Dear design team,

I buy equipment for a group of public water authorities. Geese and gulls foul our reservoirs, filter beds and flat roofs, and netting them all is not practical. We want an automatic laser bird deterrent: a green laser head on a pan-tilt turret, on its own floor frame, sweeping taught paths unattended in daylight all year. We expect to call off 300 a year under one tender, and each unit is accepted against the figures below.

It must work out to 300 m, with the beam leaving at least 0.9 m above the ground when level, and the beam must never rise above the horizontal by its own error. We need 300 degrees of pan at 25 deg/s and 50 degrees of tilt either way at 12 deg/s. Laser power stays under 500 mW, with the safeguards of IEC 60825-1. The emergency stop sits at least 600 mm up (ISO 13850).

Everything, moving head included, stays within an 800 mm square and below 1.3 m. Two people carry it up, so 30 kg at most without anything added on site. Many roofs may not be drilled; on grass it can be pegged. People will lean on it: 150 N sideways anywhere on the head must neither tip nor break it.

Sites supply 24 V DC, 60 W at most, by a T-coded M12 lead, and some have a gate switch on an M8 four-pin lead. Conditions are IP66 and -10 to +45 C. Our installers teach paths from a laptop over USB. Our own fitters do the repairs, and must be able to change the laser head on site with hand keys.

I assume you have the usual machine, sheet-metal, welding and assembly shops, with outside suppliers for castings, forgings, mouldings, extrusions, tube, springs, gears, rubber, finishing and electronics.

Regards,
Purchasing, joint water authorities

# The design

**What the brief means in numbers**

1. **Slope error is the hard limit.** From a beam 1.0 m up, ground at 300 m lies atan(1/300) = 0.19 degrees below level. Any unseen error must be smaller than that.

2. **The push sets the stand.** With the nose up, the head's top reaches 1.17 m, so 150 N gives 176 N m. A 21 kg machine on a half-base of 0.31 m resists 21 × 9.81 × 0.31 = 64 N m. It needs added weight or pegs.

**A stand that holds its own ballast**

3. **Four leaning panels, 640 mm square at the floor and 640 mm high.** A tray 50 mm up carries 500 N of ballast, which raises the resistance to 706 × 0.31 = 219 N m. The largest equilateral tripod in the 800 mm square has its tipping line only 239 mm from the middle. That gives 169 N m with the same ballast, which is too little. The ballast comes with each unit: five concrete paving slabs of 300 × 300 × 50 mm, each 0.3 × 0.3 × 0.05 × 2,300 = 10.4 kg, or 508 N together. They go in through a window one by one and lie in a stack 250 mm high in the middle of the tray.

4. **The height comes from the stop button and the beam.** The emergency stop sits just under the top cap, with its button's centre about 606 mm up. A frame much lower would put it under 600. The level beam is then at 640 + 206 + 150 = 996 mm.

5. **3 mm 5052 sheet, bolted.** Two panels have folded edges that lie behind two plain ones, and 36 M8 bolts join panels, tray and cap. A dented panel can be replaced. Large windows give access to the ballast, and a clip-on trim over the top edge makes a hand grip. The folded panels' feet turn in as tabs with 9 mm holes for ground pegs, but the tray's corners, 47 mm above them, leave no way in for an upright peg.

**Both drives in one body, with the head above**

6. **The head rides on a cradle with its beam 150 mm above the tilt axis, and that axis passes through the body.** The alternative is a head pivoted at its own middle, which is better balanced. To dip 50 degrees over the body's brow, rounded to 44 mm about a centre 35 mm ahead, its axis would stand about 35 tan 50 + (44 + 50)/cos 50 - 44 = 144 mm above the body's roof, and the tilt drive would have to climb a yoke. Here the beam is 89 mm above the roof, and both drives share one sealed casting. The price is an unbalanced head: 3.6 kg (estimated) × 9.81 × 0.15 = 5.3 N m, and the cradle plate adds about 0.6 and the shutter 0.1. I allow 8 N m in tilt and 5 N m in pan, for seals and wind as well.

7. **Stepper, belt and worm on each axis.** A belt alone, at the motor's full 0.55 N m, needs 8/0.55 = 14.5 to 1. From 20 teeth that is a pulley about 185 mm across, in a body 172 mm deep, and the head would drop when power fails. Instead, a 20-to-40-tooth belt drives a module 1 worm and a 60-tooth bronze wheel, 120 to 1 in all.
   - Torque: 0.55 × 120 × 0.37 = 24 N m at a tooth friction of 0.1, and about 17 N m at 0.17. Both are at standstill; a stepper gives less at speed.
   - Resolution: 1.8/120 = 0.015 degrees a full step.
   - Holding: the 3.6 degree lead angle is below the friction angle, so there is no brake.

8. **Worm bearings sized by the push.** There is no slip clutch. With the head level, 150 N on the nose puts 150 × 266/30 = 1,330 N along the pan worm; at about 41 degrees nose down, where the nose stands 348 mm from the pan axis, it is 1,740 N. Tilt is slightly worse: nose up, the push has a lever of 328 mm and the head's weight adds about 4.4 N m, so the worm takes (49.2 + 4.4)/0.03 = 1,790 N. With about 610 N across the bearing, the static load is 0.5 × 610 + 0.38 × 1,790 = 985 N, against a rating of 1,340 N. Angular-contact 708 bearings, preloaded by a threaded plug, take this.

9. **One gear plate carries motors and worms.** Each worm carrier slides in a milled slot that holds it in its wheel's middle plane. An eccentric screw sets the mesh: 5 degrees of turn moves it 0.5 × sin 5 = 0.04 mm. Motors slide 2 mm to tension the belts.

10. **Hollow joints.** Pan turns on two 6006 bearings 45 mm apart, round a stainless spindle. Tilt has a 25 mm stainless shaft in two 6005s. One of these is held between circlips beside its wheel; the other floats, so the casting's width does not matter. Hardened pins stop pan just past 350 degrees and tilt at 62.

**Knowing where the beam points**

11. **Tilt is measured twice.** An 18-bit absolute ring sits on the tilt shaft itself. An inclinometer in the head, calibrated to 0.05 degrees, stops the laser at 0.1 degrees off the taught slope, so it also catches a frame that settles. Together that is 0.15 degrees, inside the 0.19 while the tilt stands still. But the encoder is read every 10 ms, in which the beam can climb another 0.15 degrees at 15 deg/s. That makes 0.30, so near level the upward tilt must be held under 4 deg/s, or the readings must come faster; the inclinometer's own delay is still to be added.

12. **Pan is checked by a notched disc,** every 12 degrees. This is coarser, since a pan error lifts the beam only on a leaning frame, and there the inclinometer catches it.

**The head**

13. **An extruded 6063 housing with a 3.5 mm wall** holds a 450 mW laser module and a beam expander on one milled riser, so both are aligned on one piece. The riser and its tray are screwed down on the housing's rails, which carry heat out. I estimate 56 C at the riser in 45 C air, still to be tested. A sunshield stands 15 mm off the roof. A class 3B laser must have a beam stop, so an aluminium shutter hangs under the window from two screws in the front cap. The sunshield's cheeks leave it no room to swing, so it slides: pushed up 68 mm by hand, it overlaps the 59 × 61 mm opening by at least 3.7 mm. A thumb screw clamps it up or down; the other screw is locked just short of tight, so the shutter can't be taken off by hand. Hanging, it must bear the push too: 150 N on its lower edge, 74 mm below the screws, gives 11.1 N m. That is 222 MPa in 2 mm sheet, over its yield of about 190, and 99 MPa in the 3 mm used.

14. **The head comes off alone:** six screws and one M12 plug. Two dowels hold it in place while the screws are out.

**Leads and safety circuit**

15. Supply enters the stop station and passes a 3.15 A fuse. One stop contact cuts the drive supply. The other lies in a loop with the gate switch and holds a relay in the turret. The lead rises through the spindle to a capsule slip ring. The head's lead passes through the tilt shaft, with a free loop for the tilt. Plugs are coded T, B and A, so none fits another's socket. A key switch lies in the laser's supply.

**How the pieces are made at 300 a year**

- Panels, tray, cap and sunshield: laser-cut, bent (except the plain panels) and powder coated. They need no tooling of their own.
- Shutter: laser-cut 5052, black anodised.
- Pedestal, body and rear cover: sand-cast A356 with draft, machined at seats, seams and holes.
- Hub caps: investment cast, for their curved cable cowl.
- Housing: one extrusion die, then sawing, end milling and drilling.
- Arms, cradle plate and gear plate: laser-cut 6061, then milled.
- Front cap, rear cap and laser riser: milled 6061.
- Spindle, shafts and sleeves: turned stainless 303.
- Bought: worm sets, bearings, seals, motors, belts, encoder, slip ring, laser, expander, glass, connectors, stop station and paving slabs.

**Assembly and service**

1. Bolt panels, tray and cap; push on the trim.
2. Join spindle and pedestal. Warm the body to 80 C and fit the pan bearings; when it has cooled, add circlip and seal and lower it on.
3. Fit the pan wheel through the rear opening, then the tilt shaft with its wheel and encoder ring.
4. Fit the gear plate, set each mesh, and fit and tension the belts.
5. Fit drive board, arms, hub caps and rear cover.
6. Build the optics on their tray, slide it into the housing and close both ends, the front cap with its window and shutter already on; add sunshield, foot and cradle plate.
7. Screw the stop station and bolt the turret to the frame, set the head on its dowels, plug in and calibrate.

For service, four screws open the rear cover onto belts, worm carriers and drive board.

**Check against the brief**

- 800 mm square: met; the frame is 640 and the head sweeps a circle of about 700.
- Under 1.3 m: met, 1,174 mm at the highest.
- Beam at 0.9 m: met, 996 mm.
- 30 kg: estimated at 21 kg, to be weighed.
- Travel: met, 350 degrees and 60 either way.
- Speed: designed for 30 and 15 deg/s (600 and 300 rpm at the motors). Tilt then needs 8/(120 × 0.25) = 0.27 N m from its motor, to be checked on the maker's torque curve at 24 V; to be tested under load.
- Beam never above level at 300 m: 0.15 against 0.19 degrees on paper at rest, but missed at full tilt speed, with 0.30; the control must change as in point 11, then be tested while moving.
- Under 500 mW: rated 450 mW; the module's upper tolerance is to be had from its maker, and each unit measured. IEC 60825-1 safeguards: not complete, as the warning labels aren't in the model yet and the single lamp must be made fail-safe or doubled; interlock, key switch and live lamp are there, and so is the beam stop that the standard asks of a class 3B laser, a hand-worked metal shutter that stays on the front cap and covers the whole window.
- Stop at 600 mm: met at the button's centre, with only a few millimetres to spare; its lower rim is at about 587 mm. Whether the rim counts is a question for the buyer; if it does, the frame must grow by 13 mm.
- 150 N push: tipping met with full ballast; bare, it tips at about 55 N, so the five slabs come with each unit and go in while one carrier still holds it. On grass they are needed too, since the tray's corners cover the peg holes. The worm bearings hold. The sunshield's overhanging nose and the rest of the load path are to be tested.
- Undrilled roofs: met by ballast. Grass: the same ballast must hold it, 219 against 176 N m, as the four peg holes can't be used under the tray. For pegging, the feet must be redrawn with holes outside the panels, or straps from the tray's slots to ground anchors worked out.
- T-coded supply lead and M8 gate-switch lead: met.
- Effect on birds out to 300 m: to be tested.
- 24 V, 60 W: designed for 2.5 A at most, but the standing and drive supplies may draw 0.5 + 2.5 = 3 A, or 72 W. The controller must cap the motors' current to keep the whole within 2.5 A; to be measured.
- IP66, -10 to +45 C, and wear in daily use: to be tested.
- Laptop teaching: the sealed USB socket is there; the teaching software is to be tested.
- Head change with hand keys: met, by six M5 screws and a plug; the paths and safe band are stored in the head, so the new one must be calibrated and given this site's by laptop before it fires.

design.py (build123d, millimetres) builds the pieces and their assembly, and ends with product, the parts list, where each made piece names the folder of its shop programs. Its other words: bodies: what moves as one, the first standing still; joins: how the copies of a body hold; joints: a tree, each at 0 in the pose drawn; couples: gears, screws, belts and cables; cables: drawn only; order: each copy with the way it comes from, and how far; show: about six seconds of the product at work; in_place: wound, tied or threaded where it sits; carries: the load of its use; yearly: how many are made in a year; spec: the ratings, loads, sizes and flows of such a product; drives: what moves each axis; tools: tool points with their payload; tolerances: datums, sizes and fits that matter, by piece. Part 1 of 4:

FILE: design.py
"""Automated laser bird deterrent: a laser head on a worm-driven pan-tilt positioner, on a bolted floor frame."""
from functools import cache
from math import acos, asin, atan, copysign, cos, degrees, hypot, pi, radians, sin, sqrt, tan

from build123d import *


# ---------------------------------------------------------------- pose and axes
PAN, TILT = 3, 27
PAN_TRAVEL, TILT_TRAVEL = 350, 120
TILT_X, TILT_Z = -20, 206  # tilt axis, from the pan axis and the pedestal's underside
BEAM_W = 150  # beam above the tilt axis

# ---------------------------------------------------------------- floor frame
FOOTPRINT, FRAME_H, LEAN = 640, 640, 16.4
SHEET, BEND_R = 3, 3
EDGE_BREAK = 0.3  # on both faces of the panels, the tray, the shutter and the sunshield, whose blanks are brushed before any forming
PANEL_TOP, FOOT_W, FOOT_H = 660, 50, 23  # heights on a panel run up its slope, insets run in from the corner
FOOT_TAB, FOOT_HOLE = (26, 44), 24  # a folded panel's feet turn in on the floor, each with a hole for a ground anchor; they stop short of the corner to let the punch by
PLAIN_INSET, FLANGE_INSET, BOLT_INSET, CAP_BOLT_INSET = 7, 38, 24, 32
CORNER_BOLTS, CAP_BOLT_S, TRAY_BOLT_S, TRAY_BOLTS = (20, 166, 322, 480), 646, 36, (-168, 0, 168)
WINDOW_LOW, WINDOW_HIGH, WINDOW_INSET, WINDOW_R = 70, 405, 43, 52
BIRD_S, BIRD_TIP = 540, 0.2
BIRD = (  # wing, body and head: corners, with a point on each arc between them
    ((-51, 31), (-26, 22), (-4, 3), (-29, -9), (-55, -7), (-41, 10)),
    ((-56, -13), (-26, -14), (0, -1), (14, -7), (29, -8), (-12, -34)),
    ((4, 4), (25, 16), (47, 10), (28, -2)),
)
SKIRT = 36
TRAY_Z, TRAY_R, TRAY_FLANGE, TRAY_LIP, TRAY_HOLE = 50, 40, 470, 24, 45
OPENING_OUT, OPENING_LEG, STRAP_AT, STRAP_SLOT = 262, 140, 233, (76, 16)
TRIM_WALL, TRIM_OUT, TRIM_IN, TRIM_TAIL, TRIM_GRIP = 2.5, 11, 3.5, 6, 0.2
STATION, STATION_H, STATION_FIX, STATION_S = (106, 68), 53, (86, 22), 606  # the stop station on the far panel; its button stands over 600 high (ISO 13850)
STATION_PLATE, STOP_BUTTON_X, START_BUTTON_X, STATION_PORT_Z = (102, 38, 5), -22, 26, 15  # the plate lifts the station over the cap's skirt

# ---------------------------------------------------------------- holes, gaskets, pins
CLEAR = {3: 3.4, 4: 4.5, 5: 5.5, 8: 9}
PITCH = {3: 0.5, 4: 0.7, 5: 0.8, 8: 1.25}
DEEP = {"spindle": 11, "cover": 14, "gear plate": 14, "cradle": 15.5, "cap": 12, "foot": 9.5, "shield": 8.5, "sheet": 6.5, "tray": 9.5, "riser": 12.5, "laser": 8, "clamp": 13, "reader": 8, "shutter": 8}  # blind tapped holes, by what they hold
GASKET, GASKET_GAP, STOP_BOSS_D = 1.5, 1, 9  # self-adhesive closed-cell EPDM foam, free and squeezed; bosses or a recess set the gap
SPINDLE_RING, FOOT_RING, ARM_RING, CAP_RING = (46, 1.5), (98, 2), (28, 1.5), (105, 1.5)  # O-rings
RING_GROOVES = {1.5: (2.2, 1.15), 2: (2.8, 1.55)}  # width and depth, by the cord
PAN_PIN, TILT_PIN, PIN_PRESS = (4, 16), (6, 24), 0.03  # ISO 8734; their holes are reamed under size
DOWEL, DOWEL_OUT, DOWEL_SLIP, DOWEL_FIT = (4, 16), 5, 4.1, 4.02  # ISO 8734: how far it stands out, and the holes that slip over it loosely and closely
LEAD_D, TIE_W, TIE_FOOT, TIE_REACH = 4, 6, 2, 7  # the inner leads, and the screwed cable ties that anchor them

# ---------------------------------------------------------------- pedestal and pan joint
FLANGE, FLANGE_T, FLANGE_R, BASE_BOLTS = 118, 13, 9, 96
DRUM_D, DRUM_H, DRUM_WALL, DRUM_TOP, DRUM_MOUTH, CAST_DRAFT = 94, 55, 6, 8, 80, 2
CABLE_BOSS_W, CABLE_BOSS_Y, BASE_GLAND_Z, GLAND_SPOT = 72, 57, 34, (24, 2.5)
NECK_D, NECK_H, PILOT_D, PILOT_L, SPINDLE_PCD, SPINDLE_BORE, SHAFT_BORE = 54, 8, 24, 6, 36, 12.5, 12
PAN_STOP_R, PAN_PIN_TOP, BODY_PIN_LOW = 50.5, 61, 57  # the body's floor, which stays as cast, passes over the pedestal's pin
PAN_BEARING, TILT_BEARING, WORM_BEARING = (30, 55, 13), (25, 47, 12), (8, 22, 7)  # 6006, 6005, and 708 AC with angular contact
SEAT_PRESS = 0.02  # N7: the outer rings that hold a worm to its wheel sit tight, and the floating tilt bearing slides in H7
PAN_SEAT, TILT_SEAT = PAN_BEARING[1] - SEAT_PRESS, TILT_BEARING[1] - SEAT_PRESS
SEAL_W, PAN_SEAL_D, PAN_SEAL_Z, PAN_BEARING_Z, PAN_SPAN = 7, 45, 65, 78, 45
PAN_CLIP, TILT_CLIP = (58, 2.15, 2), (49.5, 1.85, 1.75)  # DIN 472: groove, its width, ring's thickness
PAN_SHOULDER = PAN_BEARING_Z + PAN_SPAN + PAN_BEARING[2]
SHOULDER_T, PAN_BOSS_D, SPOT_D, SPOT_Z, THREAD_TOP = 3, 65, 62, 64.5, 181
NOSE_D, SPINDLE_TOP, SPINDLE_MOUTH = 22, 189, 14.5  # the nose holds the slip ring
SLIP_RING, SLIP_FLANGE, SLIP_ROTOR, SLIP_DRUM = (12.4, 20), (20, 2), (5, 5), 8  # diameters and lengths

# ---------------------------------------------------------------- body and rear cover
# The side view about the tilt axis, with the radius at each corner.
SKIN = [(-54, -143, 20), (-80, -72, 60), (-79, 61, 44), (28, 61, 60), (62, 51, 20), (85, 10, 90), (91, -56, 90), (80, -143, 20)]
SKIN_STATIONS = [(0, 0), (84, 2.2), (90, 18)]  # half width, and how far the side view has drawn in there
BODY_Y, WALL, EDGE_R, BEVEL_R = SKIN_STATIONS[-1][0], 4.5, 6, 20
FRONT_PAD = [(-42, -131, 5), (-79.5, -129, 5), (-79.5, -62, 5), (-42, -62, 5)]
PAD_STATIONS = [(0, 0), (58, 1.5), (61, 4)]
LABEL, LABEL_Z, LABEL_X, LABEL_RUN_OUT = (86, 46), 112, -97.5, 20
SEAM_X, RIM_T, MOUTH_Y, MOUTH_Z, LOBE_D = 40, 6, 82, (71, 249), 16
COVER_SCREWS = [(side * 77, z) for side in (-1, 1) for z in (78, 242)]
COVER_SEAT, COVER_BORE, LOBE_X = 4, 11, 22
REAR_PAD, REAR_PAD_Z, REAR_PAD_X, PAD_RAMP = (130, 72), 133, 72, (138, 12)  # from this height and at this angle the pad runs out into the cover
ACCESS, ACCESS_Z, ACCESS_SCREWS, ACCESS_T = (82, 28), 117, 62, 1.5

# ---------------------------------------------------------------- worm drives
MODULE, WHEEL_TEETH, WORM_PD, PRESSURE, BACKLASH = 1, 60, 16, 20, 0.04
LEAD, CENTRES = pi * MODULE, (MODULE * WHEEL_TEETH + WORM_PD) / 2
WHEEL_BORE, WHEEL_FACE, WHEEL_HUB_D, WHEEL_L = 25, 10, 36, 21
KEY_W, KEY_H, KEY_L, KEY_DEPTH, HUB_KEYWAY = 8, 7, 21, 4, 15.8  # DIN 6885
SPACER_L, SPACER_COLLAR, FLAG_T, PAN_FLAG_R = 14, (48, 3, 7), 1.5, 26
NOTCH_PITCH, NOTCH_W, NOTCH_DEPTH = 12, (1.6, 2.8), 4  # degrees; notches are narrow on one side of home and wide on the other
PAN_WHEEL_Z, TILT_WHEEL_Y = PAN_SHOULDER + SPACER_L + WHEEL_FACE / 2, 48
GEAR_PLATE_X, GEAR_PLATE_T, MOTOR_STEP, POST_D, POST_L, PAD_H = 20, 10, 4, 11, 18, 2
GEAR_PLATE_BACK, MOTOR_X = GEAR_PLATE_X + GEAR_PLATE_T, GEAR_PLATE_X + MOTOR_STEP
POST_Y, POST_Z, DOWEL_Z, DOWEL_PLAY, PLATE_BORE = 72.5, (152.5, 222), 176, 1.5, (9.5, 5.3)
GEAR_PLATE_SCREWS = [(side * POST_Y, z) for side in (-1, 1) for z in POST_Z]
PLATE_DOWELS = [(side * POST_Y, DOWEL_Z) for side in (-1, 1)]
PLATE_POSTS = GEAR_PLATE_SCREWS + PLATE_DOWELS
CAST_CLEAR = 3  # between the gear plate and the mouth, which stays as cast
PLATE_Y, PLATE_Z = MOUTH_Y - CAST_CLEAR, (COVER_SCREWS[0][1] + LOBE_D / 2 + CAST_CLEAR, COVER_SCREWS[1][1] - LOBE_D / 2 - CAST_CLEAR)
PLATE_ARCH = ((20, 181), (29, 163))  # half width and height, over the flag and over the wheel
UPSTAND_Y, UPSTAND_TOP = (-27, 13), 239
CARRIER_D, CARRIER_PILOT, CARRIER_FRONT, CARRIER_FLANGE = 28, 29, -59, (53, 15, 5)  # along the worm, from the pan axis; the flange's diameter, flat and thickness
CARRIER_WINDOW, WINDOW_W, WINDOW_FLOOR, MESH_SLOT, LIFT_OUT = (-42, 23), 14, 8, 1.5, 8
CARRIER_SCREWS = [(side * u, side * 19) for side in (-1, 1) for u in (0, 9)]  # toward the wheel and across; they lie clear of both belts
ECCENTRIC, DOG, THROW, DRIVER_SLOT = (8, 6), (5, 4), 0.5, 1.5
FRONT_BEARING, REAR_BEARING, PLUG_D, PLUG_L, PLUG_HOLES = -50, 25.5, 24, 8, 14
WORM_THREAD, WORM_HUB_D, WORM_PIN, WORM_PIN_Z, WORM_NECK, WORM_END = (-31, 11), 12, (2.5, 12), -38.5, 11.5, 57
SMALL_TEETH, LARGE_TEETH, BELT_PITCH, BELT_TEETH, BELT_W = 20, 40, 2, 79, 10
BELT_CENTRES, PULLEY_HUB, PULLEY_L = 48.6, 7, 20
BELT_X = WORM_END - (PULLEY_L + PULLEY_HUB) / 2
MOTOR_S, MOTOR_L, MOTOR_HOLES, MOTOR_PILOT, MOTOR_SHAFT, MOTOR_Y = 42.3, 48, 31, 22, (5, 24), 56  # NEMA 17
PAN_WORM, TILT_WORM = (-CENTRES, PAN_WHEEL_Z), (TILT_WHEEL_Y, TILT_Z - CENTRES)  # y and z in the body
PAN_MOTOR, TILT_MOTOR = [(y, worm[1] - sqrt(BELT_CENTRES**2 - (y - worm[0]) ** 2)) for y, worm in ((-MOTOR_Y, PAN_WORM), (MOTOR_Y, TILT_WORM))]
TENSION_SLOT = 2

# ---------------------------------------------------------------- tilt joint and cradle
TILT_BEARING_Y, TILT_SEAL_Y, TILT_BOSS_D, TILT_STOP_R, TILT_STOP, TILT_PIN_Y = 67, 82.5, 58, 40, 62, 76
TILT_BOSS_Y, SLEEVE_D, SLEEVE_FLANGE = 62, 30, (36, 4)
COLLAR_D, ARM_SEAT, ARM_FLATS, FLAT_PLAY, ARM_THREAD, SHAFT_END = 30, 23, 20.5, 0.05, 20, 115
CABLE_WINDOW, CABLE_WINDOW_Y, WINDOW_EDGE, SHAFT_FLAT_R, SHAFT_FLAT_Y, SHAFT_TIE_Y = (24, 10), -40, 1, 13, (-61, -8), -14
ENCODER_D, ENCODER_W, ENCODER_GAP, READER_L, READER_SCREWS, READER_LEAD = 41, 10, 0.5, 35, 28, 4.5
TILT_COLLAR_Y = TILT_WHEEL_Y + WHEEL_FACE / 2 - WHEEL_L - ENCODER_W
ENCODER_Y, READER_H = TILT_COLLAR_Y + ENCODER_W / 2, GEAR_PLATE_X - TILT_X - ENCODER_D / 2 - ENCODER_GAP
ARM_Y, ARM_T, ARM_TOP = 97, 10, 87
ARM_HALF = [(69, 62, 30), (35, -16, 40), (35, -111, 30)]  # one edge below the top: half width, height, radius
ARM_HOLES, ARM_HOLES_W, STOP_GROOVE, ARM_DOWEL_X = 40, -60, (7, 4), 29
CRADLE_L, CRADLE_T, CRADLE_SCREWS, CRADLE_NOTCH, DRIP_NOTCHES = 138, 8, (-58, 0, 58), (9.5, 4.5), (-52, 0, 52)
HUB_D, HUB_RIM, HUB_CROWN, HUB_SCREWS, HUB_SEAT, HUB_POCKET, HUB_RECESS = 68, 5, 14, 54, 6, (37, 10), 63
COWL = [(-32, 6, 8, 5), (-14, 14, 18, 8), (12, 17, 26, 11), (33, 17, 29, 12)]  # along, half base, height, half crest
COWL_WALL, HUB_GLAND_Z, CHANNEL, HUB_BORE = 6, 16, (15, 23), 8.5
FOOT_PLATE, MOUNT_SCREWS, SINK_D, DRIP_DEPTH, ARM_ROUND, FOOT_RELIEF = (150, 54, 5), (100, 36), 11.2, 2.5, 2, 9

# ---------------------------------------------------------------- head: z along the beam from the housing's rear end, y up
HOUSING_REAR, HOUSING_L, HOUSING_WALL = 146, 316, 3.5
HOUSING_HALF, HOUSING_BULGE, HOUSING_R, BULGE_R = (41, 50), 52, 14, 100
PORT_X, PORT_D, RIB_W, RAIL_Y, TOP_RIB_Y, LIP_X, SIDE_GROOVE_Y = 42.5, 14, 10, -38, 38, 37, -16
CAP_ROUND, CAP_RING_INSET, KEY_SWITCH, HEAD_PLUG_L, BASE_PLUG_L = 3, 2, (16, 1), 58, 40
HEAD_LEAD_D, SERVICE_TAIL = 6, 12
SMALL_GLAND, LARGE_GLAND = (12, 1.5), (16, 1.5)
CAP_T, CAP_BORE, OPENING, GLASS, GLASS_ROOM = 11, (8, 4.5), (59, 61), (68, 70, 3), 0.25
RETAINER, RETAINER_SCREWS, RETAINER_T = (69, 74), (77, 48), 2
SHUTTER, SHUTTER_TRAVEL, SHUTTER_SCREWS = (84, 80.5), 68, [(side * 36, -40) for side in (-1, 1)]  # it hangs open under the window and slides up over it
BOX_W, BOX_Y, BOX_L, BOX_R = 68, (-36, 44), 43, 8.5
BAY_W, BAY_Y, BAY_R, EYE_D, EYE = 56, -18, 4.5, 10, (-27, 31)  # the bay for the connectors lies between two cheeks, each with an eye
BOX_WALL, BOX_FLOOR, BOX_BACK, HEAD_PORT, VENT_PORT = 4, 6, 8, (12.5, 27), (15, 24)
SHIELD_T, SHIELD_GAP, SHIELD_CREST, SHIELD_R, SHIELD_BEND, SHIELD_LOW = 1.5, 15, 14, 46, 85, -10
SHIELD_REAR, SHIELD_CHEEK, SHIELD_NOSE, SHIELD_SCREWS = -66, 326, 392, (20, 110, 200, 290)
HEAD_TRAY = (78, 1, 300)  # this and the rest inside the head
LASER, LASER_Z, LASER_BEAM, LASER_SCREWS, LASER_DOWELS = (48, 90), 160, 19, (40, 76), 76
RISER_W, TRAY_SCREWS, RISER_SCREWS = 52, 50, 40
EXPANDER_D, EXPANDER_Z, EXPANDER_L, OBJECTIVE_D = 30, 208, 100, 46
CLAMP_TOP, CLAMP_Z, CLAMP_L, CLAMP_SCREW_X, SLIT = 19, 218, 20, 20, 1.5

# ---------------------------------------------------------------- boards
BOARD_T, LOW_POST, HIGH_POST = 1.6, 6, 20
DRIVE_BOARD, DRIVE_BOARD_Z, DRIVE_TONGUE, DRIVE_HOLES = (140, 44), 207, (36, 27), (124, 34)
HEAD_BOARD, HEAD_BOARD_Z, HEAD_HOLES = (64, 80), 52, (56, 72)
SENSOR, SENSOR_SLOT = (13, 6, 14.5), (5, 8.5)
PAN_FLAG_Z = PAN_WHEEL_Z - WHEEL_FACE / 2 + WHEEL_L
PAN_SENSOR = (0, PAN_FLAG_Z + FLAG_T / 2 - DRIVE_BOARD_Z, 90)
PLUG_SERIES = {"XH": (2.5, 3, (2.4, 9, 6.1)), "PH": (2, 2, (1.9, 7.6, 4.8))}  # JST: pitch, how far the plug stands out, and the socket's width beyond its ways, depth and height
PLUG_AMPS = {"XH": 3, "PH": 2}
XH4, XH5, PH4, PH5 = [(series, ways) for series in PLUG_SERIES for ways in (4, 5)]
PLUG_PIECES = {XH4: "Board plug", XH5: "Wide board plug", PH4: "Bus plug", PH5: "Link plug"}
# Where each socket's mouth lies on its board, the way that it faces, and its kind. Sockets of one board are alike only where a swap does no harm.
DRIVE_PLUGS = {"pan": (-51, 22, 0, XH4), "head": (-22, 22, 0, PH4), "supply": (0, 22, 0, XH5), "encoder": (ENCODER_Y, 22, 0, PH4), "tilt": (51, 22, 0, XH4)}
SCHEDULER_PLUGS = {"bus": (-16, -40, 180, PH4), "panel": (-1.5, -40, 180, XH4), "service": (14.5, -40, 180, XH5), "link": (-15, 40, 0, PH5)}
LASER_PLUGS = {"link": (-15, 40, 0, PH5), "laser": (0, 40, 0, XH4), "cooler": (15, 40, 0, XH4)}

UP = (Align.CENTER, Align.CENTER, Align.MIN)
DOWN = (Align.CENTER, Align.CENTER, Align.MAX)


# ================================================================ shared features
def rounded(corners):
    """A face through corners (x, y, radius)."""
    face = Face(Wire.make_polygon([c[:2] for c in corners]))
    for x, y, radius in corners:
        if radius:
            face = face.fillet_2d(radius, [face.vertices().sort_by_distance((x, y, 0))[0]])
    return face if face.normal_at().Z > 0 else -face


def slot(length, width):
    """A round-ended slot along x; length runs from centre to centre."""
    with BuildSketch() as shape:
        SlotCenterToCenter(length, width)
    return shape.sketch.face()


def mirrored(half):
    """The corners of an outline that is symmetric about y, from those of its right half."""
    return [*half, *((-x, y, r) for x, y, r in reversed(half))]


def drawn_in(corners, inset, least=2):
    """The corners of a convex clockwise outline whose sides have moved in by inset."""
    points, out = [Vector(c[:2]) for c in corners], []
    for k, point in enumerate(points):
        a, b = [(q - p).normalized().cross(Vector(0, 0, 1)) for p, q in ((points[k - 1], point), (point, points[(k + 1) % len(points)]))]
        moved = point + (a + b) * inset / (1 + a.dot(b))
        out.append((moved.X, moved.Y, max(corners[k][2] - inset, least)))
    return out


def grid(x, y):
    return [(i * x / 2, j * y / 2) for i in (-1, 1) for j in (-1, 1)]


def turned(*profile):
    """A solid of revolution about z through the points (diameter, z)."""
    return Solid.revolve(Face(Wire.make_polygon([(d / 2, 0, z) for d, z in profile])), 360, Axis.Z)


def sleeve(bore, outside, length, edge=0.4):
    """A ring on z = 0 with its four edges broken."""
    return turned((bore, edge), (bore + 2 * edge, 0), (outside - 2 * edge, 0), (outside, edge), (outside, length - edge), (outside - 2 * edge, length), (bore + 2 * edge, length), (bore, length - edge))


def seat(d, low, high, edge=0.5):
    """A bore along z with a lead-in at both mouths, to be subtracted."""
    return turned((0, low), (d + 2 * edge, low), (d, low + edge), (d, high - edge), (d + 2 * edge, high), (0, high))


def bore(plane, points, d, depth):
    """Blind holes that go down from a plane, to be subtracted."""
    return [plane * Pos(*point, -depth) * Solid.make_cylinder(d / 2, depth + 0.5) for point in points]


def ring_groove(plane, ring):
    """An O-ring's groove in a face, to be subtracted."""
    middle, (width, depth) = sum(ring), RING_GROOVES[ring[1]]
    return plane * turned((middle - width, -depth), (middle + width, -depth), (middle + width, 0.5), (middle - width, 0.5))


def tapped(plane, points, d, depth, pitch=None):
    """The threads of such holes, for the product's list."""
    return [{"male": False, "d": d, "pitch": pitch or PITCH[d], "from": list(plane.from_local_coords((*p, 0))), "to": list(plane.from_local_coords((*p, -depth)))} for p in points]


def screwed(d, pitch, low, high, male=True):
    return {"male": male, "d": d, "pitch": pitch, "from": [0, 0, low], "to": [0, 0, high]}


def facing_x(x):
    """Looks along +x; its own x and y are the body's y and z."""
    return Plane.YZ.offset(x)


def leaf(outline, brushed, root=None):
    """A flat of sheet under z = 0. If it is brushed, its edges are broken, but for screw holes and a root at this y."""
    with BuildPart() as sheet:
        extrude(outline, amount=SHEET, dir=(0, 0, -1))
        if brushed:
            chamfer([edge for face in sheet.faces().filter_by(Plane.XY) for edge in face.edges()
                     if round(edge.center().Y, 3) != root and not (edge.is_closed and edge.radius < CLEAR[8])], EDGE_BREAK)
    return sheet.part


def folded(web, folds=(), brushed=True):
    """A sheet under z = 0 whose flanges fold down. A fold is its place on the web's edge (y outward), its length, its angle and the flange."""
    axis = Axis((0, 0, -SHEET - BEND_R), (-1, 0, 0))
    with BuildPart() as sheet:
        add(leaf(web, brushed))
        for place, length, angle, flange in folds:
            edge = Face(Wire.make_polygon([(-length / 2, 0, 0), (length / 2, 0, 0), (length / 2, 0, -SHEET), (-length / 2, 0, -SHEET)]))
            add([place * Solid.extrude(edge, (0, -EDGE_BREAK, 0)), place * Solid.revolve(edge, angle, axis), place * leaf(flange, brushed, root=0).rotate(axis, angle)])
    return sheet.part


def flat(outline, t):
    """A flat piece on z = 0."""
    with BuildPart() as plate:
        extrude(outline, amount=t, dir=(0, 0, 1))
    return plate.part


def setback(angle):
    """From the sharp outer corner of a fold to where the bend begins."""
    return (BEND_R + SHEET) * tan(radians(angle / 2))


# ================================================================ floor frame
SIN_LEAN, COS_LEAN = sin(radians(LEAN)), cos(radians(LEAN))
EDGE_SLANT = atan(SIN_LEAN)  # of a panel's edge, in the panel
CORNER_ANGLE = degrees(acos(SIN_LEAN**2))
PANEL_LOW = SHEET * SIN_LEAN / COS_LEAN  # the inner edge stands on the floor
TAB_S, FOOT_X = setback(90 + LEAN), FOOTPRINT / 2 - FOOT_W
SKIRT_S = (FRAME_H - SHEET * SIN_LEAN) / COS_LEAN - setback(90 - LEAN)
TRAY_S = (TRAY_Z + SHEET * SIN_LEAN) / COS_LEAN - setback(90 - LEAN)


def half_width(s):
    return FOOTPRINT / 2 - s * SIN_LEAN


def panel_bolts(plain):
    """Across and up the slope: the cap's bolts, the tray's, and on a plain panel the corners'."""
    rows = [(s, BOLT_INSET) for s in (CAP_BOLT_S, *CORNER_BOLTS)] if plain else [(CAP_BOLT_S, CAP_BOLT_INSET)]
    return [(side * (half_width(s) - inset), s) for s, inset in rows for side in (-1, 1)] + [(x, TRAY_BOLT_S) for x in TRAY_BOLTS]


def window():
    return rounded(mirrored([(half_width(s) - WINDOW_INSET, s, WINDOW_R) for s in (WINDOW_LOW, WINDOW_HIGH)]))


def panel_web(inset, plain, screws=()):
    tab, relief = FOOT_X + FOOT_TAB[0], TAB_S + SHEET / 2 + 1
    foot = [(FOOT_X + 2, PANEL_LOW, 2)] if plain else [(FOOT_X, TAB_S, 0), (tab, TAB_S, 0), (tab, relief, 1), (tab + SHEET, relief, 1), (tab + SHEET, PANEL_LOW, 1)]
    with BuildSketch() as web:
        add(rounded(mirrored([(FOOT_X - 4, FOOT_H, 2), *foot, (half_width(PANEL_LOW) - inset, PANEL_LOW, 2 * plain), (half_width(PANEL_TOP) - inset, PANEL_TOP, 2 * plain)])))
        add(window(), mode=Mode.SUBTRACT)
        for points in BIRD:
            arcs = [Edge.make_three_point_arc(points[k], points[k + 1], points[(k + 2) % len(points)]) for k in range(0, len(points), 2)]
            opening = Face(Wire(arcs))
            add(Pos(0, BIRD_S) * opening.fillet_2d(BIRD_TIP, opening.vertices()), mode=Mode.SUBTRACT)
        with Locations(*panel_bolts(plain)):
            Circle(CLEAR[8] / 2, mode=Mode.SUBTRACT)
        for screw_hole in screws:
            with Locations(screw_hole):
                Circle(CLEAR[4] / 2, mode=Mode.SUBTRACT)
    return web.sketch


def plain_panel_sheet():
    return panel_web(PLAIN_INSET, True), []


def folded_panel_sheet(screws=()):
    """Both edges fold back and lie behind the plain panels; both feet fold in."""
    inset = (SHEET / sin(radians(CORNER_ANGLE)) + setback(CORNER_ANGLE)) / cos(EDGE_SLANT)
    begins = SHEET / tan(radians(CORNER_ANGLE)) + setback(CORNER_ANGLE)
    low, middle, (tab_w, tab_l) = PANEL_LOW + SHEET, (PANEL_LOW + SHEET + PANEL_TOP) / 2, FOOT_TAB
    length, folds, tabs = (PANEL_TOP - low) / cos(EDGE_SLANT), [], []
    for side in (-1, 1):
        def spot(s, e):
            return -side * ((s - middle) / cos(EDGE_SLANT) + (e - inset) * sin(EDGE_SLANT)), e * cos(EDGE_SLANT) - begins

        with BuildSketch() as flange:
            add(rounded([(side * length / 2, 0, 0), (*spot(low, FLANGE_INSET), 3), (*spot(PANEL_TOP, FLANGE_INSET), 3), (-side * length / 2, 0, 0)]))
            with Locations(*[spot(s, BOLT_INSET) for s in (*CORNER_BOLTS, CAP_BOLT_S)]):
                Circle(CLEAR[8] / 2, mode=Mode.SUBTRACT)
        folds.append((Pos(side * (half_width(middle) - inset), middle) * Rot(0, 0, side * (degrees(EDGE_SLANT) - 90)), length, CORNER_ANGLE, flange.sketch))
        with BuildSketch() as tab:
            add(rounded(mirrored([(tab_w / 2, 0, 0), (tab_w / 2, tab_l, 3)])))
            with Locations((0, FOOT_HOLE)):
                Circle(CLEAR[8] / 2, mode=Mode.SUBTRACT)
        tabs.append((Pos(side * (FOOT_X + tab_w / 2), TAB_S) * Rot(0, 0, 180), tab_w, 90 + LEAN, tab.sketch))
    return panel_web(inset, False, screws), folds + tabs


def stop_panel_sheet():  # the far folded panel, with holes for the stop station
    return folded_panel_sheet([(x, STATION_S + y) for x, y in grid(*STATION_FIX)])


def top_cap_sheet():
    half, relief = half_width(SKIRT_S) + SHEET * COS_LEAN - setback(90 - LEAN) * (1 + SIN_LEAN), 1.5
    with BuildSketch() as web:
        Rectangle(2 * half, 2 * half)
        chamfer(web.vertices(), relief)
        with Locations(*grid(BASE_BOLTS, BASE_BOLTS)):
            Circle(CLEAR[8] / 2, mode=Mode.SUBTRACT)
    folds = []
    for turn in range(0, 360, 90):
        with BuildSketch() as skirt:
            add(rounded(mirrored([(half - relief, 0, 0), (half_width(SKIRT_S - 2) - 0.1, 2, 0), (half_width(SKIRT_S - SKIRT) - 0.1, SKIRT, 1)])))
            with Locations(*[(x, SKIRT_S - s) for x, s in panel_bolts(turn % 180 == 90)[:2]]):
                Circle(CLEAR[8] / 2, mode=Mode.SUBTRACT)
        folds.append((Rot(0, 0, turn) * Pos(0, half), 2 * (half - relief), 90 - LEAN, skirt.sketch))
    return web.sketch, folds


def ballast_tray_sheet():
    half = half_width(TRAY_S) - SHEET * COS_LEAN - setback(90 - LEAN) * (1 + SIN_LEAN)
    near = OPENING_OUT - OPENING_LEG
    with BuildSketch() as web:
        RectangleRounded(2 * half, 2 * half, TRAY_R)
        Circle(TRAY_HOLE / 2, mode=Mode.SUBTRACT)
        with PolarLocations(0, 4):
            add(rounded([(near - 8, OPENING_OUT, 4), (OPENING_OUT, near - 8, 4), (OPENING_OUT, OPENING_OUT, 16)]), mode=Mode.SUBTRACT)
        with PolarLocations(STRAP_AT, 4, start_angle=45):
            RectangleRounded(*STRAP_SLOT, 4, rotation=90, mode=Mode.SUBTRACT)
    with BuildSketch() as lip:
        add(rounded(mirrored([(TRAY_FLANGE / 2, 0, 0), (TRAY_FLANGE / 2, TRAY_LIP, 5)])))
        with Locations(*[(x, TRAY_S - TRAY_BOLT_S) for x in TRAY_BOLTS]):
            Circle(CLEAR[8] / 2, mode=Mode.SUBTRACT)
    return web.sketch, [(Rot(0, 0, turn) * Pos(0, half), TRAY_FLANGE, 90 - LEAN, lip.sketch) for turn in range(0, 360, 90)]


def make_plain_panel():
    return folded(*plain_panel_sheet())


def make_folded_panel():
    return folded(*folded_panel_sheet())


def make_top_cap():
    return folded(*top_cap_sheet(), brushed=False)  # it is small enough to be tumbled


def make_ballast_tray():
    return folded(*ballast_tray_sheet())


def make_stop_panel():
    return folded(*stop_panel_sheet())


def station_plate_outline():
    with BuildSketch() as plate:
        RectangleRounded(*STATION_PLATE[:2], 4)
        with Locations(*grid(*STATION_FIX)):
            Circle(CLEAR[4] / 2, mode=Mode.SUBTRACT)
    return plate.sketch


def make_station_plate():
    return flat(station_plate_outline(), STATION_PLATE[2])


def make_edge_trim():
    """A U profile pushed over the window's top edge and round both corners; its jaws stand closer than the sheet is thick."""
    top = window().edges().sort_by(Axis.Y)[-3:]
    end = top.vertices().sort_by(Axis.X)[-1].center()
    way = Vector(sin(EDGE_SLANT), -cos(EDGE_SLANT))
    tip = end + way * TRIM_TAIL
    path = Wire([Edge.make_line(tip, end), *top, Edge.make_line((-end.X, end.Y), (-tip.X, tip.Y))])
    back = -SHEET - TRIM_WALL
    section = rounded([(TRIM_OUT, -TRIM_GRIP, 0), (TRIM_OUT, TRIM_WALL, 2), (-TRIM_WALL, TRIM_WALL, 3), (-TRIM_WALL, back, 3), (TRIM_IN, back, 2), (TRIM_IN, TRIM_GRIP - SHEET, 0), (0, TRIM_GRIP - SHEET, 0), (0, -TRIM_GRIP, 0)])
    with BuildPart() as trim:
        sweep(Plane(tip, x_dir=(cos(EDGE_SLANT), sin(EDGE_SLANT), 0), z_dir=way) * section, path)
    return trim.part


# ================================================================ pedestal and spindle
PEDESTAL_TOP, PEDESTAL_FOOT = Plane.XY.offset(DRUM_H), Plane((0, 0, 0), x_dir=(1, 0, 0), z_dir=(0, 0, -1))
PEDESTAL_FACE = Plane((0, CABLE_BOSS_Y, BASE_GLAND_Z), x_dir=(-1, 0, 0), z_dir=(0, 1, 0))
SPINDLE_SCREWS = [(SPINDLE_PCD / 2 * cos(k * pi / 3), SPINDLE_PCD / 2 * sin(k * pi / 3)) for k in range(6)]
SPINDLE_FOOT = Plane((0, 0, DRUM_H), x_dir=(1, 0, 0), z_dir=(0, 0, -1))
SPINDLE_DOWEL = (0, SPINDLE_PCD / 2)  # between two screws; it clocks the keyway, and so the pan flag, to the stop pin
SPINDLE_DOWEL_HOLE = ([(0, -SPINDLE_PCD / 2)], DOWEL_SLIP, DOWEL[1] - DRUM_TOP + 1)
NOSE_SIDE = facing_x(NOSE_D / 2).shift_origin((NOSE_D / 2, 0, (THREAD_TOP + SPINDLE_TOP) / 2))


def drum(inset, low, high, edge):
    """The pedestal's drum with its cable boss, drafted from the flange up."""
    def plan(z):
        less = inset + (z - FLANGE_T) * tan(radians(CAST_DRAFT))
        r, x, y = DRUM_D / 2 - less, CABLE_BOSS_W / 2 - less, CABLE_BOSS_Y - less - inset / 2
        meet, corner = sqrt(r * r - x * x), max(9 - less, 3)
        side = Wire.make_polygon([(x, meet), (x, y), (-x, y), (-x, meet)], close=False)
        face = Face(Wire([*side.edges(), Edge.make_three_point_arc((-x, meet), (0, -r), (x, meet))]))
        return Pos(0, 0, z) * face.fillet_2d(corner, face.vertices().group_by(Axis.Y)[-1]).outer_wire()

    solid = Solid.make_loft([plan(low), plan(high)], ruled=True)
    return solid.fillet(edge, solid.edges().group_by(Axis.Z)[-1]) if edge else solid


def pedestal_outside():
    with BuildPart() as outside:
        with BuildSketch():
            RectangleRounded(FLANGE, FLANGE, FLANGE_R)
        extrude(amount=FLANGE_T, taper=CAST_DRAFT)
        add(drum(0, FLANGE_T - 1, DRUM_H, 3))
        fillet(outside.faces().filter_by(Plane.XY).sort_by(Axis.Z)[1].inner_wires()[0].edges(), 1.4)
    return outside.part


def pedestal_room(low=-1):  # it opens in a round mouth, inside the foot's O-ring
    with BuildPart() as hollow:
        add(drum(DRUM_WALL, DRUM_WALL, DRUM_H - DRUM_TOP, 2.5))
        with Locations((0, 0, low)):
            Cylinder(DRUM_MOUTH / 2, DRUM_WALL + 1 - low, align=UP)
    return hollow.part


def make_pedestal():
    with BuildPart() as pedestal:
        add(pedestal_outside())
        add(pedestal_room(), mode=Mode.SUBTRACT)
        add(bore(Plane.XY.offset(FLANGE_T), grid(BASE_BOLTS, BASE_BOLTS), CLEAR[8], FLANGE_T), mode=Mode.SUBTRACT)
        add(seat(PILOT_D, DRUM_H - DRUM_TOP - 1, DRUM_H), mode=Mode.SUBTRACT)
        add(bore(PEDESTAL_TOP, SPINDLE_SCREWS, CLEAR[5], DRUM_TOP + 1), mode=Mode.SUBTRACT)
        add(bore(PEDESTAL_TOP, [(0, PAN_STOP_R)], PAN_PIN[0] - PIN_PRESS, DRUM_H - PAN_PIN_TOP + PAN_PIN[1]), mode=Mode.SUBTRACT)
        add(bore(PEDESTAL_TOP, [SPINDLE_DOWEL], DOWEL[0] - PIN_PRESS, DRUM_TOP + 1), mode=Mode.SUBTRACT)
        add(bore(PEDESTAL_FACE, [(0, 0)], LARGE_GLAND[0], 2 * DRUM_WALL), mode=Mode.SUBTRACT)  # M16 x 1.5 for the socket
        add(bore(PEDESTAL_FACE, [(0, 0)], *GLAND_SPOT), mode=Mode.SUBTRACT)  # spot face for its seal
        add([ring_groove(PEDESTAL_TOP, SPINDLE_RING), ring_groove(PEDESTAL_FOOT, FOOT_RING)], mode=Mode.SUBTRACT)
    return pedestal.part


def keyway(plane):
    """A round-ended keyway in a 25 mm shaft; the plane lies on the shaft's skin, x along it."""
    return Solid.extrude(plane.offset(-KEY_DEPTH) * slot(KEY_L, KEY_W), plane.z_dir * 2 * KEY_DEPTH)


PAN_KEY = Plane((WHEEL_BORE / 2, 0, PAN_FLAG_Z + FLAG_T - 0.25 - KEY_L / 2), x_dir=(0, 0, 1), z_dir=(1, 0, 0))
SPINDLE_RELIEF = (22.6, PAN_FLAG_Z - 2, PAN_FLAG_Z + 1)


def spindle_profile():
    """From the pilot up: neck, seal track, bearing journal, wheel seat, an M25 x 1.5 thread and the nose."""
    low, neck, track, step = DRUM_H - PILOT_L, DRUM_H + NECK_H, PAN_SEAL_Z + SEAL_W + 1.5, PAN_SHOULDER - 1
    journal, (relief, start, end) = PAN_BEARING[0], SPINDLE_RELIEF
    return [(PILOT_D - 1.04, low), (PILOT_D - 0.04, low + 0.5), (PILOT_D - 0.04, DRUM_H), (NECK_D - 1, DRUM_H), (NECK_D, DRUM_H + 0.5), (NECK_D, neck - 1), (NECK_D - 2, neck),
            (PAN_SEAL_D, neck), (PAN_SEAL_D, track - 1.5), (PAN_SEAL_D - 1.6, track), (journal + 6, track), (journal + 6, PAN_BEARING_Z), (journal, PAN_BEARING_Z),
            (journal, step - 1), (journal - 1, step), (WHEEL_BORE - 0.02, step), (WHEEL_BORE - 0.02, start), (relief, start), (relief, end), (WHEEL_BORE - 0.02, end),
            (WHEEL_BORE - 0.02, THREAD_TOP - 1.5), (NOSE_D, THREAD_TOP), (NOSE_D, SPINDLE_TOP - 0.5), (NOSE_D - 1, SPINDLE_TOP)]


def make_pan_spindle():
    outside, low = spindle_profile(), DRUM_H - PILOT_L
    with BuildPart() as spindle:
        add(turned((SPINDLE_BORE, low + (SPINDLE_MOUTH - SPINDLE_BORE) / 2), (SPINDLE_MOUTH, low), *outside, (SPINDLE_BORE, SPINDLE_TOP)))
        add(keyway(PAN_KEY), mode=Mode.SUBTRACT)
        add(bore(SPINDLE_FOOT, SPINDLE_SCREWS, 5, DEEP["spindle"]) + bore(SPINDLE_FOOT, *SPINDLE_DOWEL_HOLE), mode=Mode.SUBTRACT)
        add(bore(NOSE_SIDE, [(0, 0)], 3, NOSE_D / 2), mode=Mode.SUBTRACT)  # M3 for the slip ring's set screw
    return spindle.part


BEARING_SPACER = (PAN_BEARING[1] - 2 * SHOULDER_T, PAN_BEARING[1] - 0.2, PAN_SPAN - PAN_BEARING[2])
INNER_SPACER = (PAN_BEARING[0] + 0.2, WHEEL_HUB_D, BEARING_SPACER[2])


def make_bearing_spacer():  # between the pan bearings' outer rings
    with BuildPart() as spacer:
        add(sleeve(*BEARING_SPACER))
    return spacer.part


def make_inner_spacer():  # it takes the lock nut's force past the balls; its collar centres it in the bearing spacer until the spindle is in
    collar, low, high = SPACER_COLLAR
    with BuildPart() as spacer:
        add(sleeve(*INNER_SPACER))
        add(turned((WHEEL_HUB_D, low), (collar, low), (collar, high), (WHEEL_HUB_D, high)))
    return spacer.part


SPACER_BORE, SPACER_PROFILE = WHEEL_BORE + 0.2, [(WHEEL_HUB_D, 0), (WHEEL_HUB_D, SPACER_L - 3), (31, SPACER_L - 3), (31, SPACER_L)]


def make_wheel_spacer():  # its small end suits a 6005's inner ring, its large end a 6006's
    with BuildPart() as spacer:
        add(turned((0, 0), *SPACER_PROFILE, (0, SPACER_L)))
        add(seat(SPACER_BORE, 0, SPACER_L, 0.4), mode=Mode.SUBTRACT)
    return spacer.part


# ================================================================ body and rear cover
SEAM = facing_x(SEAM_X)
COVER_X = SEAM_X + GASKET_GAP
TILT_CLIP_Y = (TILT_BEARING_Y - TILT_CLIP[2], TILT_BEARING_Y + TILT_BEARING[2])  # the inner face of each circlip
TILT_GROOVE_Y = (TILT_CLIP_Y[0], TILT_CLIP_Y[1] + TILT_CLIP[2] - TILT_CLIP[1])
BODY_FLOOR = Plane((0, 0, TILT_Z + SKIN[0][1]), x_dir=(1, 0, 0), z_dir=(0, 0, -1))
BODY_SIDES = [Plane((TILT_X, side * BODY_Y, TILT_Z), x_dir=(-side, 0, 0), z_dir=(0, side, 0)) for side in (-1, 1)]


def across(corners, stations):
    """A side view lofted across the body, drawn in at each station; the parting lies on y = 0."""
    both = [(-y, inset) for y, inset in stations[:0:-1]] + stations
    return Solid.make_loft([Plane((TILT_X, y, TILT_Z), x_dir=(1, 0, 0), z_dir=(0, -1, 0)) * rounded(drawn_in(corners, inset)).outer_wire() for y, inset in both], ruled=True)


def rim_at(solid, y):
    return [e for e in solid.edges() if abs(abs(e.center().Y) - y) < 0.01 and e.bounding_box().size.Y < 0.01]


@cache
def skin():
    """The outside of body and rear cover."""
    solid = across(SKIN, SKIN_STATIONS)
    solid = solid.fillet(EDGE_R, rim_at(solid, SKIN_STATIONS[1][0]))
    return solid.fillet(BEVEL_R, rim_at(solid, BODY_Y))


@cache
def room():
    (_, _), (y1, inset1), (y2, inset2) = SKIN_STATIONS
    return across(SKIN, [(0, WALL), (y1 - WALL - 2, inset1 + WALL), (y1 - WALL + 1.5, inset1 + WALL + 3), (y2 - WALL, inset2)])


def mouth(inset=0):
    """The rear opening, which leaves a lobe in each corner for the cover's screws."""
    (low, high), (y, bottom), (_, top), lobe = MOUTH_Z, COVER_SCREWS[2], COVER_SCREWS[3], LOBE_D / 2 + inset
    wide, near = MOUTH_Y - inset, y - lobe
    return rounded(mirrored([(near, low + inset, 3), (near, bottom + lobe, lobe), (wide, bottom + lobe, 3), (wide, top - lobe, 3), (near, top - lobe, lobe), (near, high - inset, 3)]))


def slab(x0, x1):
    return Pos(x0, -200, 0) * Solid.make_box(x1 - x0, 400, 400)


def wall_post(y, z, x0, x1, width):
    """A post on the nearer side wall, for a screw or a dowel along x."""
    side, low, high = copysign(1, y), z - width / 2, z + width / 2
    outline = rounded([(y - side * width / 2, low, width / 2 - 0.5), (side * BODY_Y, low - 1, 0), (side * BODY_Y, high + 1, 0), (y - side * width / 2, high, width / 2 - 0.5)])
    return Solid.extrude(facing_x(x0) * outline, (x1 - x0, 0, 0))


def post_pads(stock=0):
    """The gear plate's seats: four for its screws and two for its dowels."""
    return [facing_x(GEAR_PLATE_X - PAD_H - 1) * Pos(*post) * Solid.make_cylinder(POST_D / 2, PAD_H + 1 + stock) for post in PLATE_POSTS]


@cache
def body_outside():
    with BuildPart() as outside:
        add(skin())
        add(across(FRONT_PAD, PAD_STATIONS))
    return outside.part


@cache
def body_room():
    """What the core leaves hollow: the room less its bosses, ribs and posts."""
    top, inner = PAN_SHOULDER + SHOULDER_T, TILT_BOSS_Y
    with BuildPart() as hollow:
        add(room())
        add(across(drawn_in(FRONT_PAD, WALL), [(0, 0), (PAD_STATIONS[1][0] - WALL + 2, 1.5)]))
        add(slab(SEAM_X - RIM_T, 200), mode=Mode.SUBTRACT)
        extrude(facing_x(SEAM_X - RIM_T - 1) * mouth(), amount=RIM_T + 6, dir=(1, 0, 0))
        add(turned((0, SPOT_Z), (PAN_BOSS_D + 2, SPOT_Z), (PAN_BOSS_D + 2, PAN_BEARING_Z), (PAN_BOSS_D, PAN_BEARING_Z + 4), (PAN_BOSS_D, top), (0, top)), mode=Mode.SUBTRACT)
        with BuildSketch(Plane.XZ):
            Polygon((-30, SPOT_Z), (-30, top - 8), (-72, SPOT_Z + 6), (-72, SPOT_Z), align=None)
        extrude(amount=WALL / 2, both=True, mode=Mode.SUBTRACT)
        with BuildSketch(Plane.YZ):
            add(rounded(mirrored([(76, SPOT_Z, 0), (76, SPOT_Z + 8, 0), (30, SPOT_Z + 20, 0)])))
        extrude(amount=WALL / 2, both=True, mode=Mode.SUBTRACT)
        add(Pos(0, -PAN_STOP_R) * turned((0, SPOT_Z), (14, SPOT_Z), (12, PAN_BEARING_Z), (0, PAN_BEARING_Z)), mode=Mode.SUBTRACT)
        for side in BODY_SIDES:
            add(side * turned((0, 0), (TILT_BOSS_D + 2, 0), (TILT_BOSS_D, inner - BODY_Y), (0, inner - BODY_Y)), mode=Mode.SUBTRACT)
            extrude(side * Pos(0, TILT_STOP_R - 7) * Rot(0, 0, 90) * slot(14, 13), amount=BODY_Y - TILT_PIN_Y + 3.5, dir=-side.z_dir, mode=Mode.SUBTRACT)
        add([wall_post(y, z, GEAR_PLATE_X - POST_L, GEAR_PLATE_X - PAD_H, POST_D + 2) for y, z in PLATE_POSTS], mode=Mode.SUBTRACT)
        add(post_pads(), mode=Mode.SUBTRACT)
        add([wall_post(y, z, LOBE_X, SEAM_X - RIM_T + 1, LOBE_D - 3) for y, z in COVER_SCREWS], mode=Mode.SUBTRACT)
    return hollow.part


def label_recess():  # its ends run out on the disc cutter's radius
    return Solid.extrude(Pos(LABEL_X - LABEL_RUN_OUT, 0, LABEL_Z - LABEL[1] / 2) * Rot(0, 0, 90) * slot(LABEL[0], 2 * LABEL_RUN_OUT), (0, 0, LABEL[1]))


def make_body():
    d, (groove, width, _) = PAN_BEARING[1], PAN_CLIP
    with BuildPart() as body:
        add(body_outside())
        add(slab(SEAM_X, 200), mode=Mode.SUBTRACT)
        add(body_room(), mode=Mode.SUBTRACT)
        add(label_recess(), mode=Mode.SUBTRACT)
        # One bore takes the seal, the circlip and both pan bearings; the body is warmed to 80 C to let them in
        add(turned((0, 50), (SPOT_D, 50), (SPOT_D, SPOT_Z), (d + 1, SPOT_Z), (d, SPOT_Z + 0.5), (d, PAN_BEARING_Z - width), (groove, PAN_BEARING_Z - width), (groove, PAN_BEARING_Z), (PAN_SEAT, PAN_BEARING_Z),
                   (PAN_SEAT, PAN_SHOULDER), (d - 2 * SHOULDER_T, PAN_SHOULDER), (d - 2 * SHOULDER_T, PAN_SHOULDER + 5), (0, PAN_SHOULDER + 5)), mode=Mode.SUBTRACT)
        add(bore(BODY_FLOOR, [(0, PAN_STOP_R)], PAN_PIN[0] - PIN_PRESS, BODY_PIN_LOW + PAN_PIN[1] - BODY_FLOOR.origin.Z), mode=Mode.SUBTRACT)
        # Both tilt seats run through their walls. Two circlips locate the bearing beside the wheel and the other floats, so the cast width doesn't matter
        add(BODY_SIDES[1] * seat(TILT_SEAT, -BODY_Y, 0), mode=Mode.SUBTRACT)
        add([side * seat(TILT_BEARING[1], y - BODY_Y, 0) for side, y in zip(BODY_SIDES, (0, TILT_GROOVE_Y[1]))], mode=Mode.SUBTRACT)
        add([BODY_SIDES[1].offset(y - BODY_Y) * Solid.make_cylinder(TILT_CLIP[0] / 2, TILT_CLIP[1]) for y in TILT_GROOVE_Y], mode=Mode.SUBTRACT)
        for side in BODY_SIDES:
            add(bore(side, [(0, TILT_STOP_R)], TILT_PIN[0] - PIN_PRESS, BODY_Y - TILT_PIN_Y), mode=Mode.SUBTRACT)
        add(bore(SEAM, COVER_SCREWS, 5, DEEP["cover"]), mode=Mode.SUBTRACT)
        add(bore(facing_x(GEAR_PLATE_X), GEAR_PLATE_SCREWS, 5, DEEP["gear plate"]), mode=Mode.SUBTRACT)
        add(bore(facing_x(GEAR_PLATE_X), PLATE_DOWELS, DOWEL[0] - PIN_PRESS, DOWEL[1] - DOWEL_OUT), mode=Mode.SUBTRACT)
    return body.part


ACCESS_HOLES = [(side * ACCESS_SCREWS / 2, ACCESS_Z) for side in (-1, 1)]


def rear_pad(inset):
    with BuildPart() as pad:
        with BuildSketch(facing_x(REAR_PAD_X - inset)):
            with Locations((0, REAR_PAD_Z)):
                RectangleRounded(REAR_PAD[0] - 2 * inset, REAR_PAD[1] - 2 * inset, 9 - inset)
        extrude(amount=-20, taper=-8)
        if not inset:
            fillet(pad.edges().group_by(Axis.X)[-1], 2)
        split(bisect_by=Plane((REAR_PAD_X - inset, 0, PAD_RAMP[0]), z_dir=Vector(1, 0, 0).rotate(Axis.Y, -PAD_RAMP[1])), keep=Keep.BOTTOM)
    return pad.part

def cover_outside(start=COVER_X):
    """Cut from the same skin, with draft from its seam."""
    low, high, draft = BODY_FLOOR.origin.Z, 300, 60 * tan(radians(CAST_DRAFT))
    wedge = [Plane.YZ.offset(x) * Wire.make_polygon([(-y, z), (y, z), (y, high), (-y, high)]) for x, y, z in ((SEAM_X - 2, BODY_Y, low), (SEAM_X + 58, BODY_Y - draft, low + draft))]
    with BuildPart() as outside:
        add(skin())
        add(Solid.make_loft(wedge, ruled=True), mode=Mode.INTERSECT)
        add(slab(-200, start), mode=Mode.SUBTRACT)
        add(rear_pad(0))
    return outside.part


def cover_room():  # with two bosses for the rating plate's screws
    throat = Solid.make_loft([facing_x(x) * mouth(inset).outer_wire() for x, inset in ((SEAM_X - 5, -0.3), (SEAM_X + 35, 1.8))], ruled=True)
    with BuildPart() as hollow:
        add([room() & throat, rear_pad(WALL)])
        add([facing_x(REAR_PAD_X) * Pos(*hole) * turned((0, -10), (8, -10), (11, -1), (0, -1)) for hole in ACCESS_HOLES], mode=Mode.SUBTRACT)
    return hollow.part


def make_rear_cover():
    with BuildPart() as cover:
        add(cover_outside())
        add(cover_room(), mode=Mode.SUBTRACT)
        add([SEAM * Pos(*point) * Solid.make_cylinder(STOP_BOSS_D / 2, GASKET_GAP) for point in COVER_SCREWS])  # they seat on the body and set the gasket's squeeze
        add(bore(facing_x(REAR_PAD_X), COVER_SCREWS, CLEAR[5], REAR_PAD_X - SEAM_X), mode=Mode.SUBTRACT)
        add(bore(facing_x(REAR_PAD_X), COVER_SCREWS, COVER_BORE, REAR_PAD_X - COVER_X - COVER_SEAT), mode=Mode.SUBTRACT)
        add(bore(facing_x(REAR_PAD_X), ACCESS_HOLES, 3, DEEP["sheet"]), mode=Mode.SUBTRACT)
    return cover.part


def cover_gasket_outline():
    low, high = MOUTH_Z
    with BuildSketch() as gasket:
        add(rounded(mirrored([(MOUTH_Y + 2, low - 5, 8), (MOUTH_Y + 6, low + 35, 50), (MOUTH_Y + 6, high - 35, 50), (MOUTH_Y + 2, high + 4.5, 8)])))
        add(mouth(-0.2), mode=Mode.SUBTRACT)
        with Locations(*COVER_SCREWS):
            Circle(STOP_BOSS_D / 2, mode=Mode.SUBTRACT)
    return gasket.sketch


def make_cover_gasket():
    return flat(cover_gasket_outline(), GASKET)


def rating_plate_outline():
    with BuildSketch() as plate:
        RectangleRounded(*ACCESS, 7)
        with GridLocations(ACCESS_SCREWS, 1, 2, 1):
            Circle(CLEAR[3] / 2, mode=Mode.SUBTRACT)
    return plate.sketch


def make_rating_plate():
    return flat(rating_plate_outline(), ACCESS_T)


# ================================================================ worm drives
WORM_D, WORM_ROOT = WORM_PD + 2 * MODULE, WORM_PD - 2.5 * MODULE
WHEEL_D, WHEEL_PITCH_R = MODULE * (WHEEL_TEETH + 3), MODULE * WHEEL_TEETH / 2
WORM_ENDS = (FRONT_BEARING + WORM_BEARING[2], WORM_THREAD[1] + (WORM_D - WORM_HUB_D) / 2)
WORM_FLAT = (WORM_BEARING[0] / 2 - 0.5, WORM_END - 9)
WORM_CENTRE, WORM_RELIEFS = 3, (WORM_ENDS[1] - 0.5, REAR_BEARING + 0.5)  # for grinding


def keyed_bore(play):
    with BuildSketch() as hole:
        Circle(WHEEL_BORE / 2 + play)
        Rectangle(HUB_KEYWAY + play, KEY_W + play, align=(Align.MIN, Align.CENTER))
    return hole.sketch


def wheel_gap(h):
    """The gap that the worm's thread rolls out of the wheel, h from the middle of the face."""
    r, slant = WORM_PD / 2, tan(radians(PRESSURE))

    def flank(u, side):  # u: from the worm's axis toward the wheel's
        out = hypot(u, h)
        along = side * (LEAD / 4 + BACKLASH / 2 - (out - r) * slant) + MODULE / 2 * atan(h / u)
        touch = (u - r) / (side * slant * u / out + MODULE / 2 * h / out**2)
        return Vector(CENTRES - u, touch, h).rotate(Axis.Z, degrees((along - touch) / WHEEL_PITCH_R))

    root, tip = sqrt((r + 1.6 * MODULE) ** 2 - h * h), r - 1.5 * MODULE
    left, right = [[flank(u, side) for u in (root, (root + tip) / 2, tip)] for side in (-1, 1)]
    return Wire([Edge.make_three_point_arc(*left), Edge.make_line(left[2], right[2]), Edge.make_three_point_arc(*right[::-1]), Edge.make_line(right[0], left[0])])


def make_worm_wheel():
    """Bought with its worm. The throat wraps the worm, so the teeth bear on lines; z = 0 is the middle of the face, and a tooth points along x there."""
    low, rim, high = -WHEEL_FACE / 2, WHEEL_FACE / 2, WHEEL_L - WHEEL_FACE / 2
    gap = Solid.make_loft([wheel_gap(k * (rim + 0.5) / 2) for k in range(-2, 3)])
    with BuildPart() as wheel:
        add(turned((0, low), (WHEEL_D, low), (WHEEL_D, rim), (WHEEL_HUB_D, rim), (WHEEL_HUB_D, high), (0, high)))
        Torus(CENTRES, WORM_PD / 2 - MODULE, mode=Mode.SUBTRACT)
        add(seat(WHEEL_BORE, low, high), mode=Mode.SUBTRACT)
        Box(HUB_KEYWAY, KEY_W, 2 * WHEEL_L, align=(Align.MIN, Align.CENTER, Align.CENTER), mode=Mode.SUBTRACT)
        with PolarLocations(0, WHEEL_TEETH, start_angle=180 / WHEEL_TEETH):
            add(gap, mode=Mode.SUBTRACT)
    return wheel.part


def pin_hole():
    return bore(facing_x(WORM_D / 2), [(0, WORM_PIN_Z)], WORM_PIN[0], WORM_D)


def make_worm():
    """Bought hardened and ground, with its bore and cross hole. One start, right hand; the groove faces x at z = 0."""
    def half_gap(d):
        return LEAD / 4 + (d - WORM_PD) / 2 * tan(radians(PRESSURE))

    (start, end), (front, rear), out = WORM_THREAD, WORM_ENDS, WORM_D + 0.6
    gap = Face(Wire.make_polygon([(d / 2, 0, side * half_gap(d)) for d, side in ((WORM_ROOT, -1), (out, -1), (out, 1), (WORM_ROOT, 1))]))
    turn = Solid.sweep(gap, Wire([Edge.make_helix(LEAD, LEAD, WORM_PD / 2)]), is_frenet=True)
    with BuildPart() as worm:
        add(turned((0, front), (WORM_HUB_D, front), (WORM_HUB_D, start - (rear - end)), (WORM_D, start), (WORM_D, end), (WORM_HUB_D, rear), (0, rear)))
        for k in range(int(start / LEAD) - 3, int(end / LEAD) + 3):
            add(Pos(0, 0, k * LEAD) * turn, mode=Mode.SUBTRACT)
        add(seat(WORM_BEARING[0], front, rear, 0.3), mode=Mode.SUBTRACT)
        add(pin_hole(), mode=Mode.SUBTRACT)
    return worm.part


def worm_shaft_profile(journal=WORM_BEARING[0]):
    return [(journal - 1, FRONT_BEARING), (journal, FRONT_BEARING + 0.5), (journal, WORM_ENDS[1]), (WORM_NECK, WORM_ENDS[1]),
            (WORM_NECK, REAR_BEARING), (journal, REAR_BEARING), (journal, WORM_END - 0.5), (journal - 1, WORM_END)]


def make_worm_shaft():
    """The worm lies between the collar and the front bearing; a spring pin drives it."""
    centre = WORM_CENTRE / 2 / tan(radians(30))
    with BuildPart() as shaft:
        add(turned((0, FRONT_BEARING + centre), (WORM_CENTRE, FRONT_BEARING), *worm_shaft_profile(), (WORM_CENTRE, WORM_END), (0, WORM_END - centre)))
        for z in WORM_RELIEFS:
            with Locations((0, 0, z)):
                Torus(WORM_BEARING[0] / 2 + 0.1, 0.5, mode=Mode.SUBTRACT)
        add(pin_hole(), mode=Mode.SUBTRACT)
        with Locations((WORM_FLAT[0], 0, WORM_FLAT[1])):
            Box(2, 8, 10, align=(Align.MIN, Align.CENTER, Align.MIN), mode=Mode.SUBTRACT)
    return shaft.part


CARRIER_BACK = GEAR_PLATE_BACK + CARRIER_FLANGE[2]
CARRIER_LIP = 18


CARRIER_SHOULDER, PLUG_RELIEF = REAR_BEARING + WORM_BEARING[2], FRONT_BEARING + 1
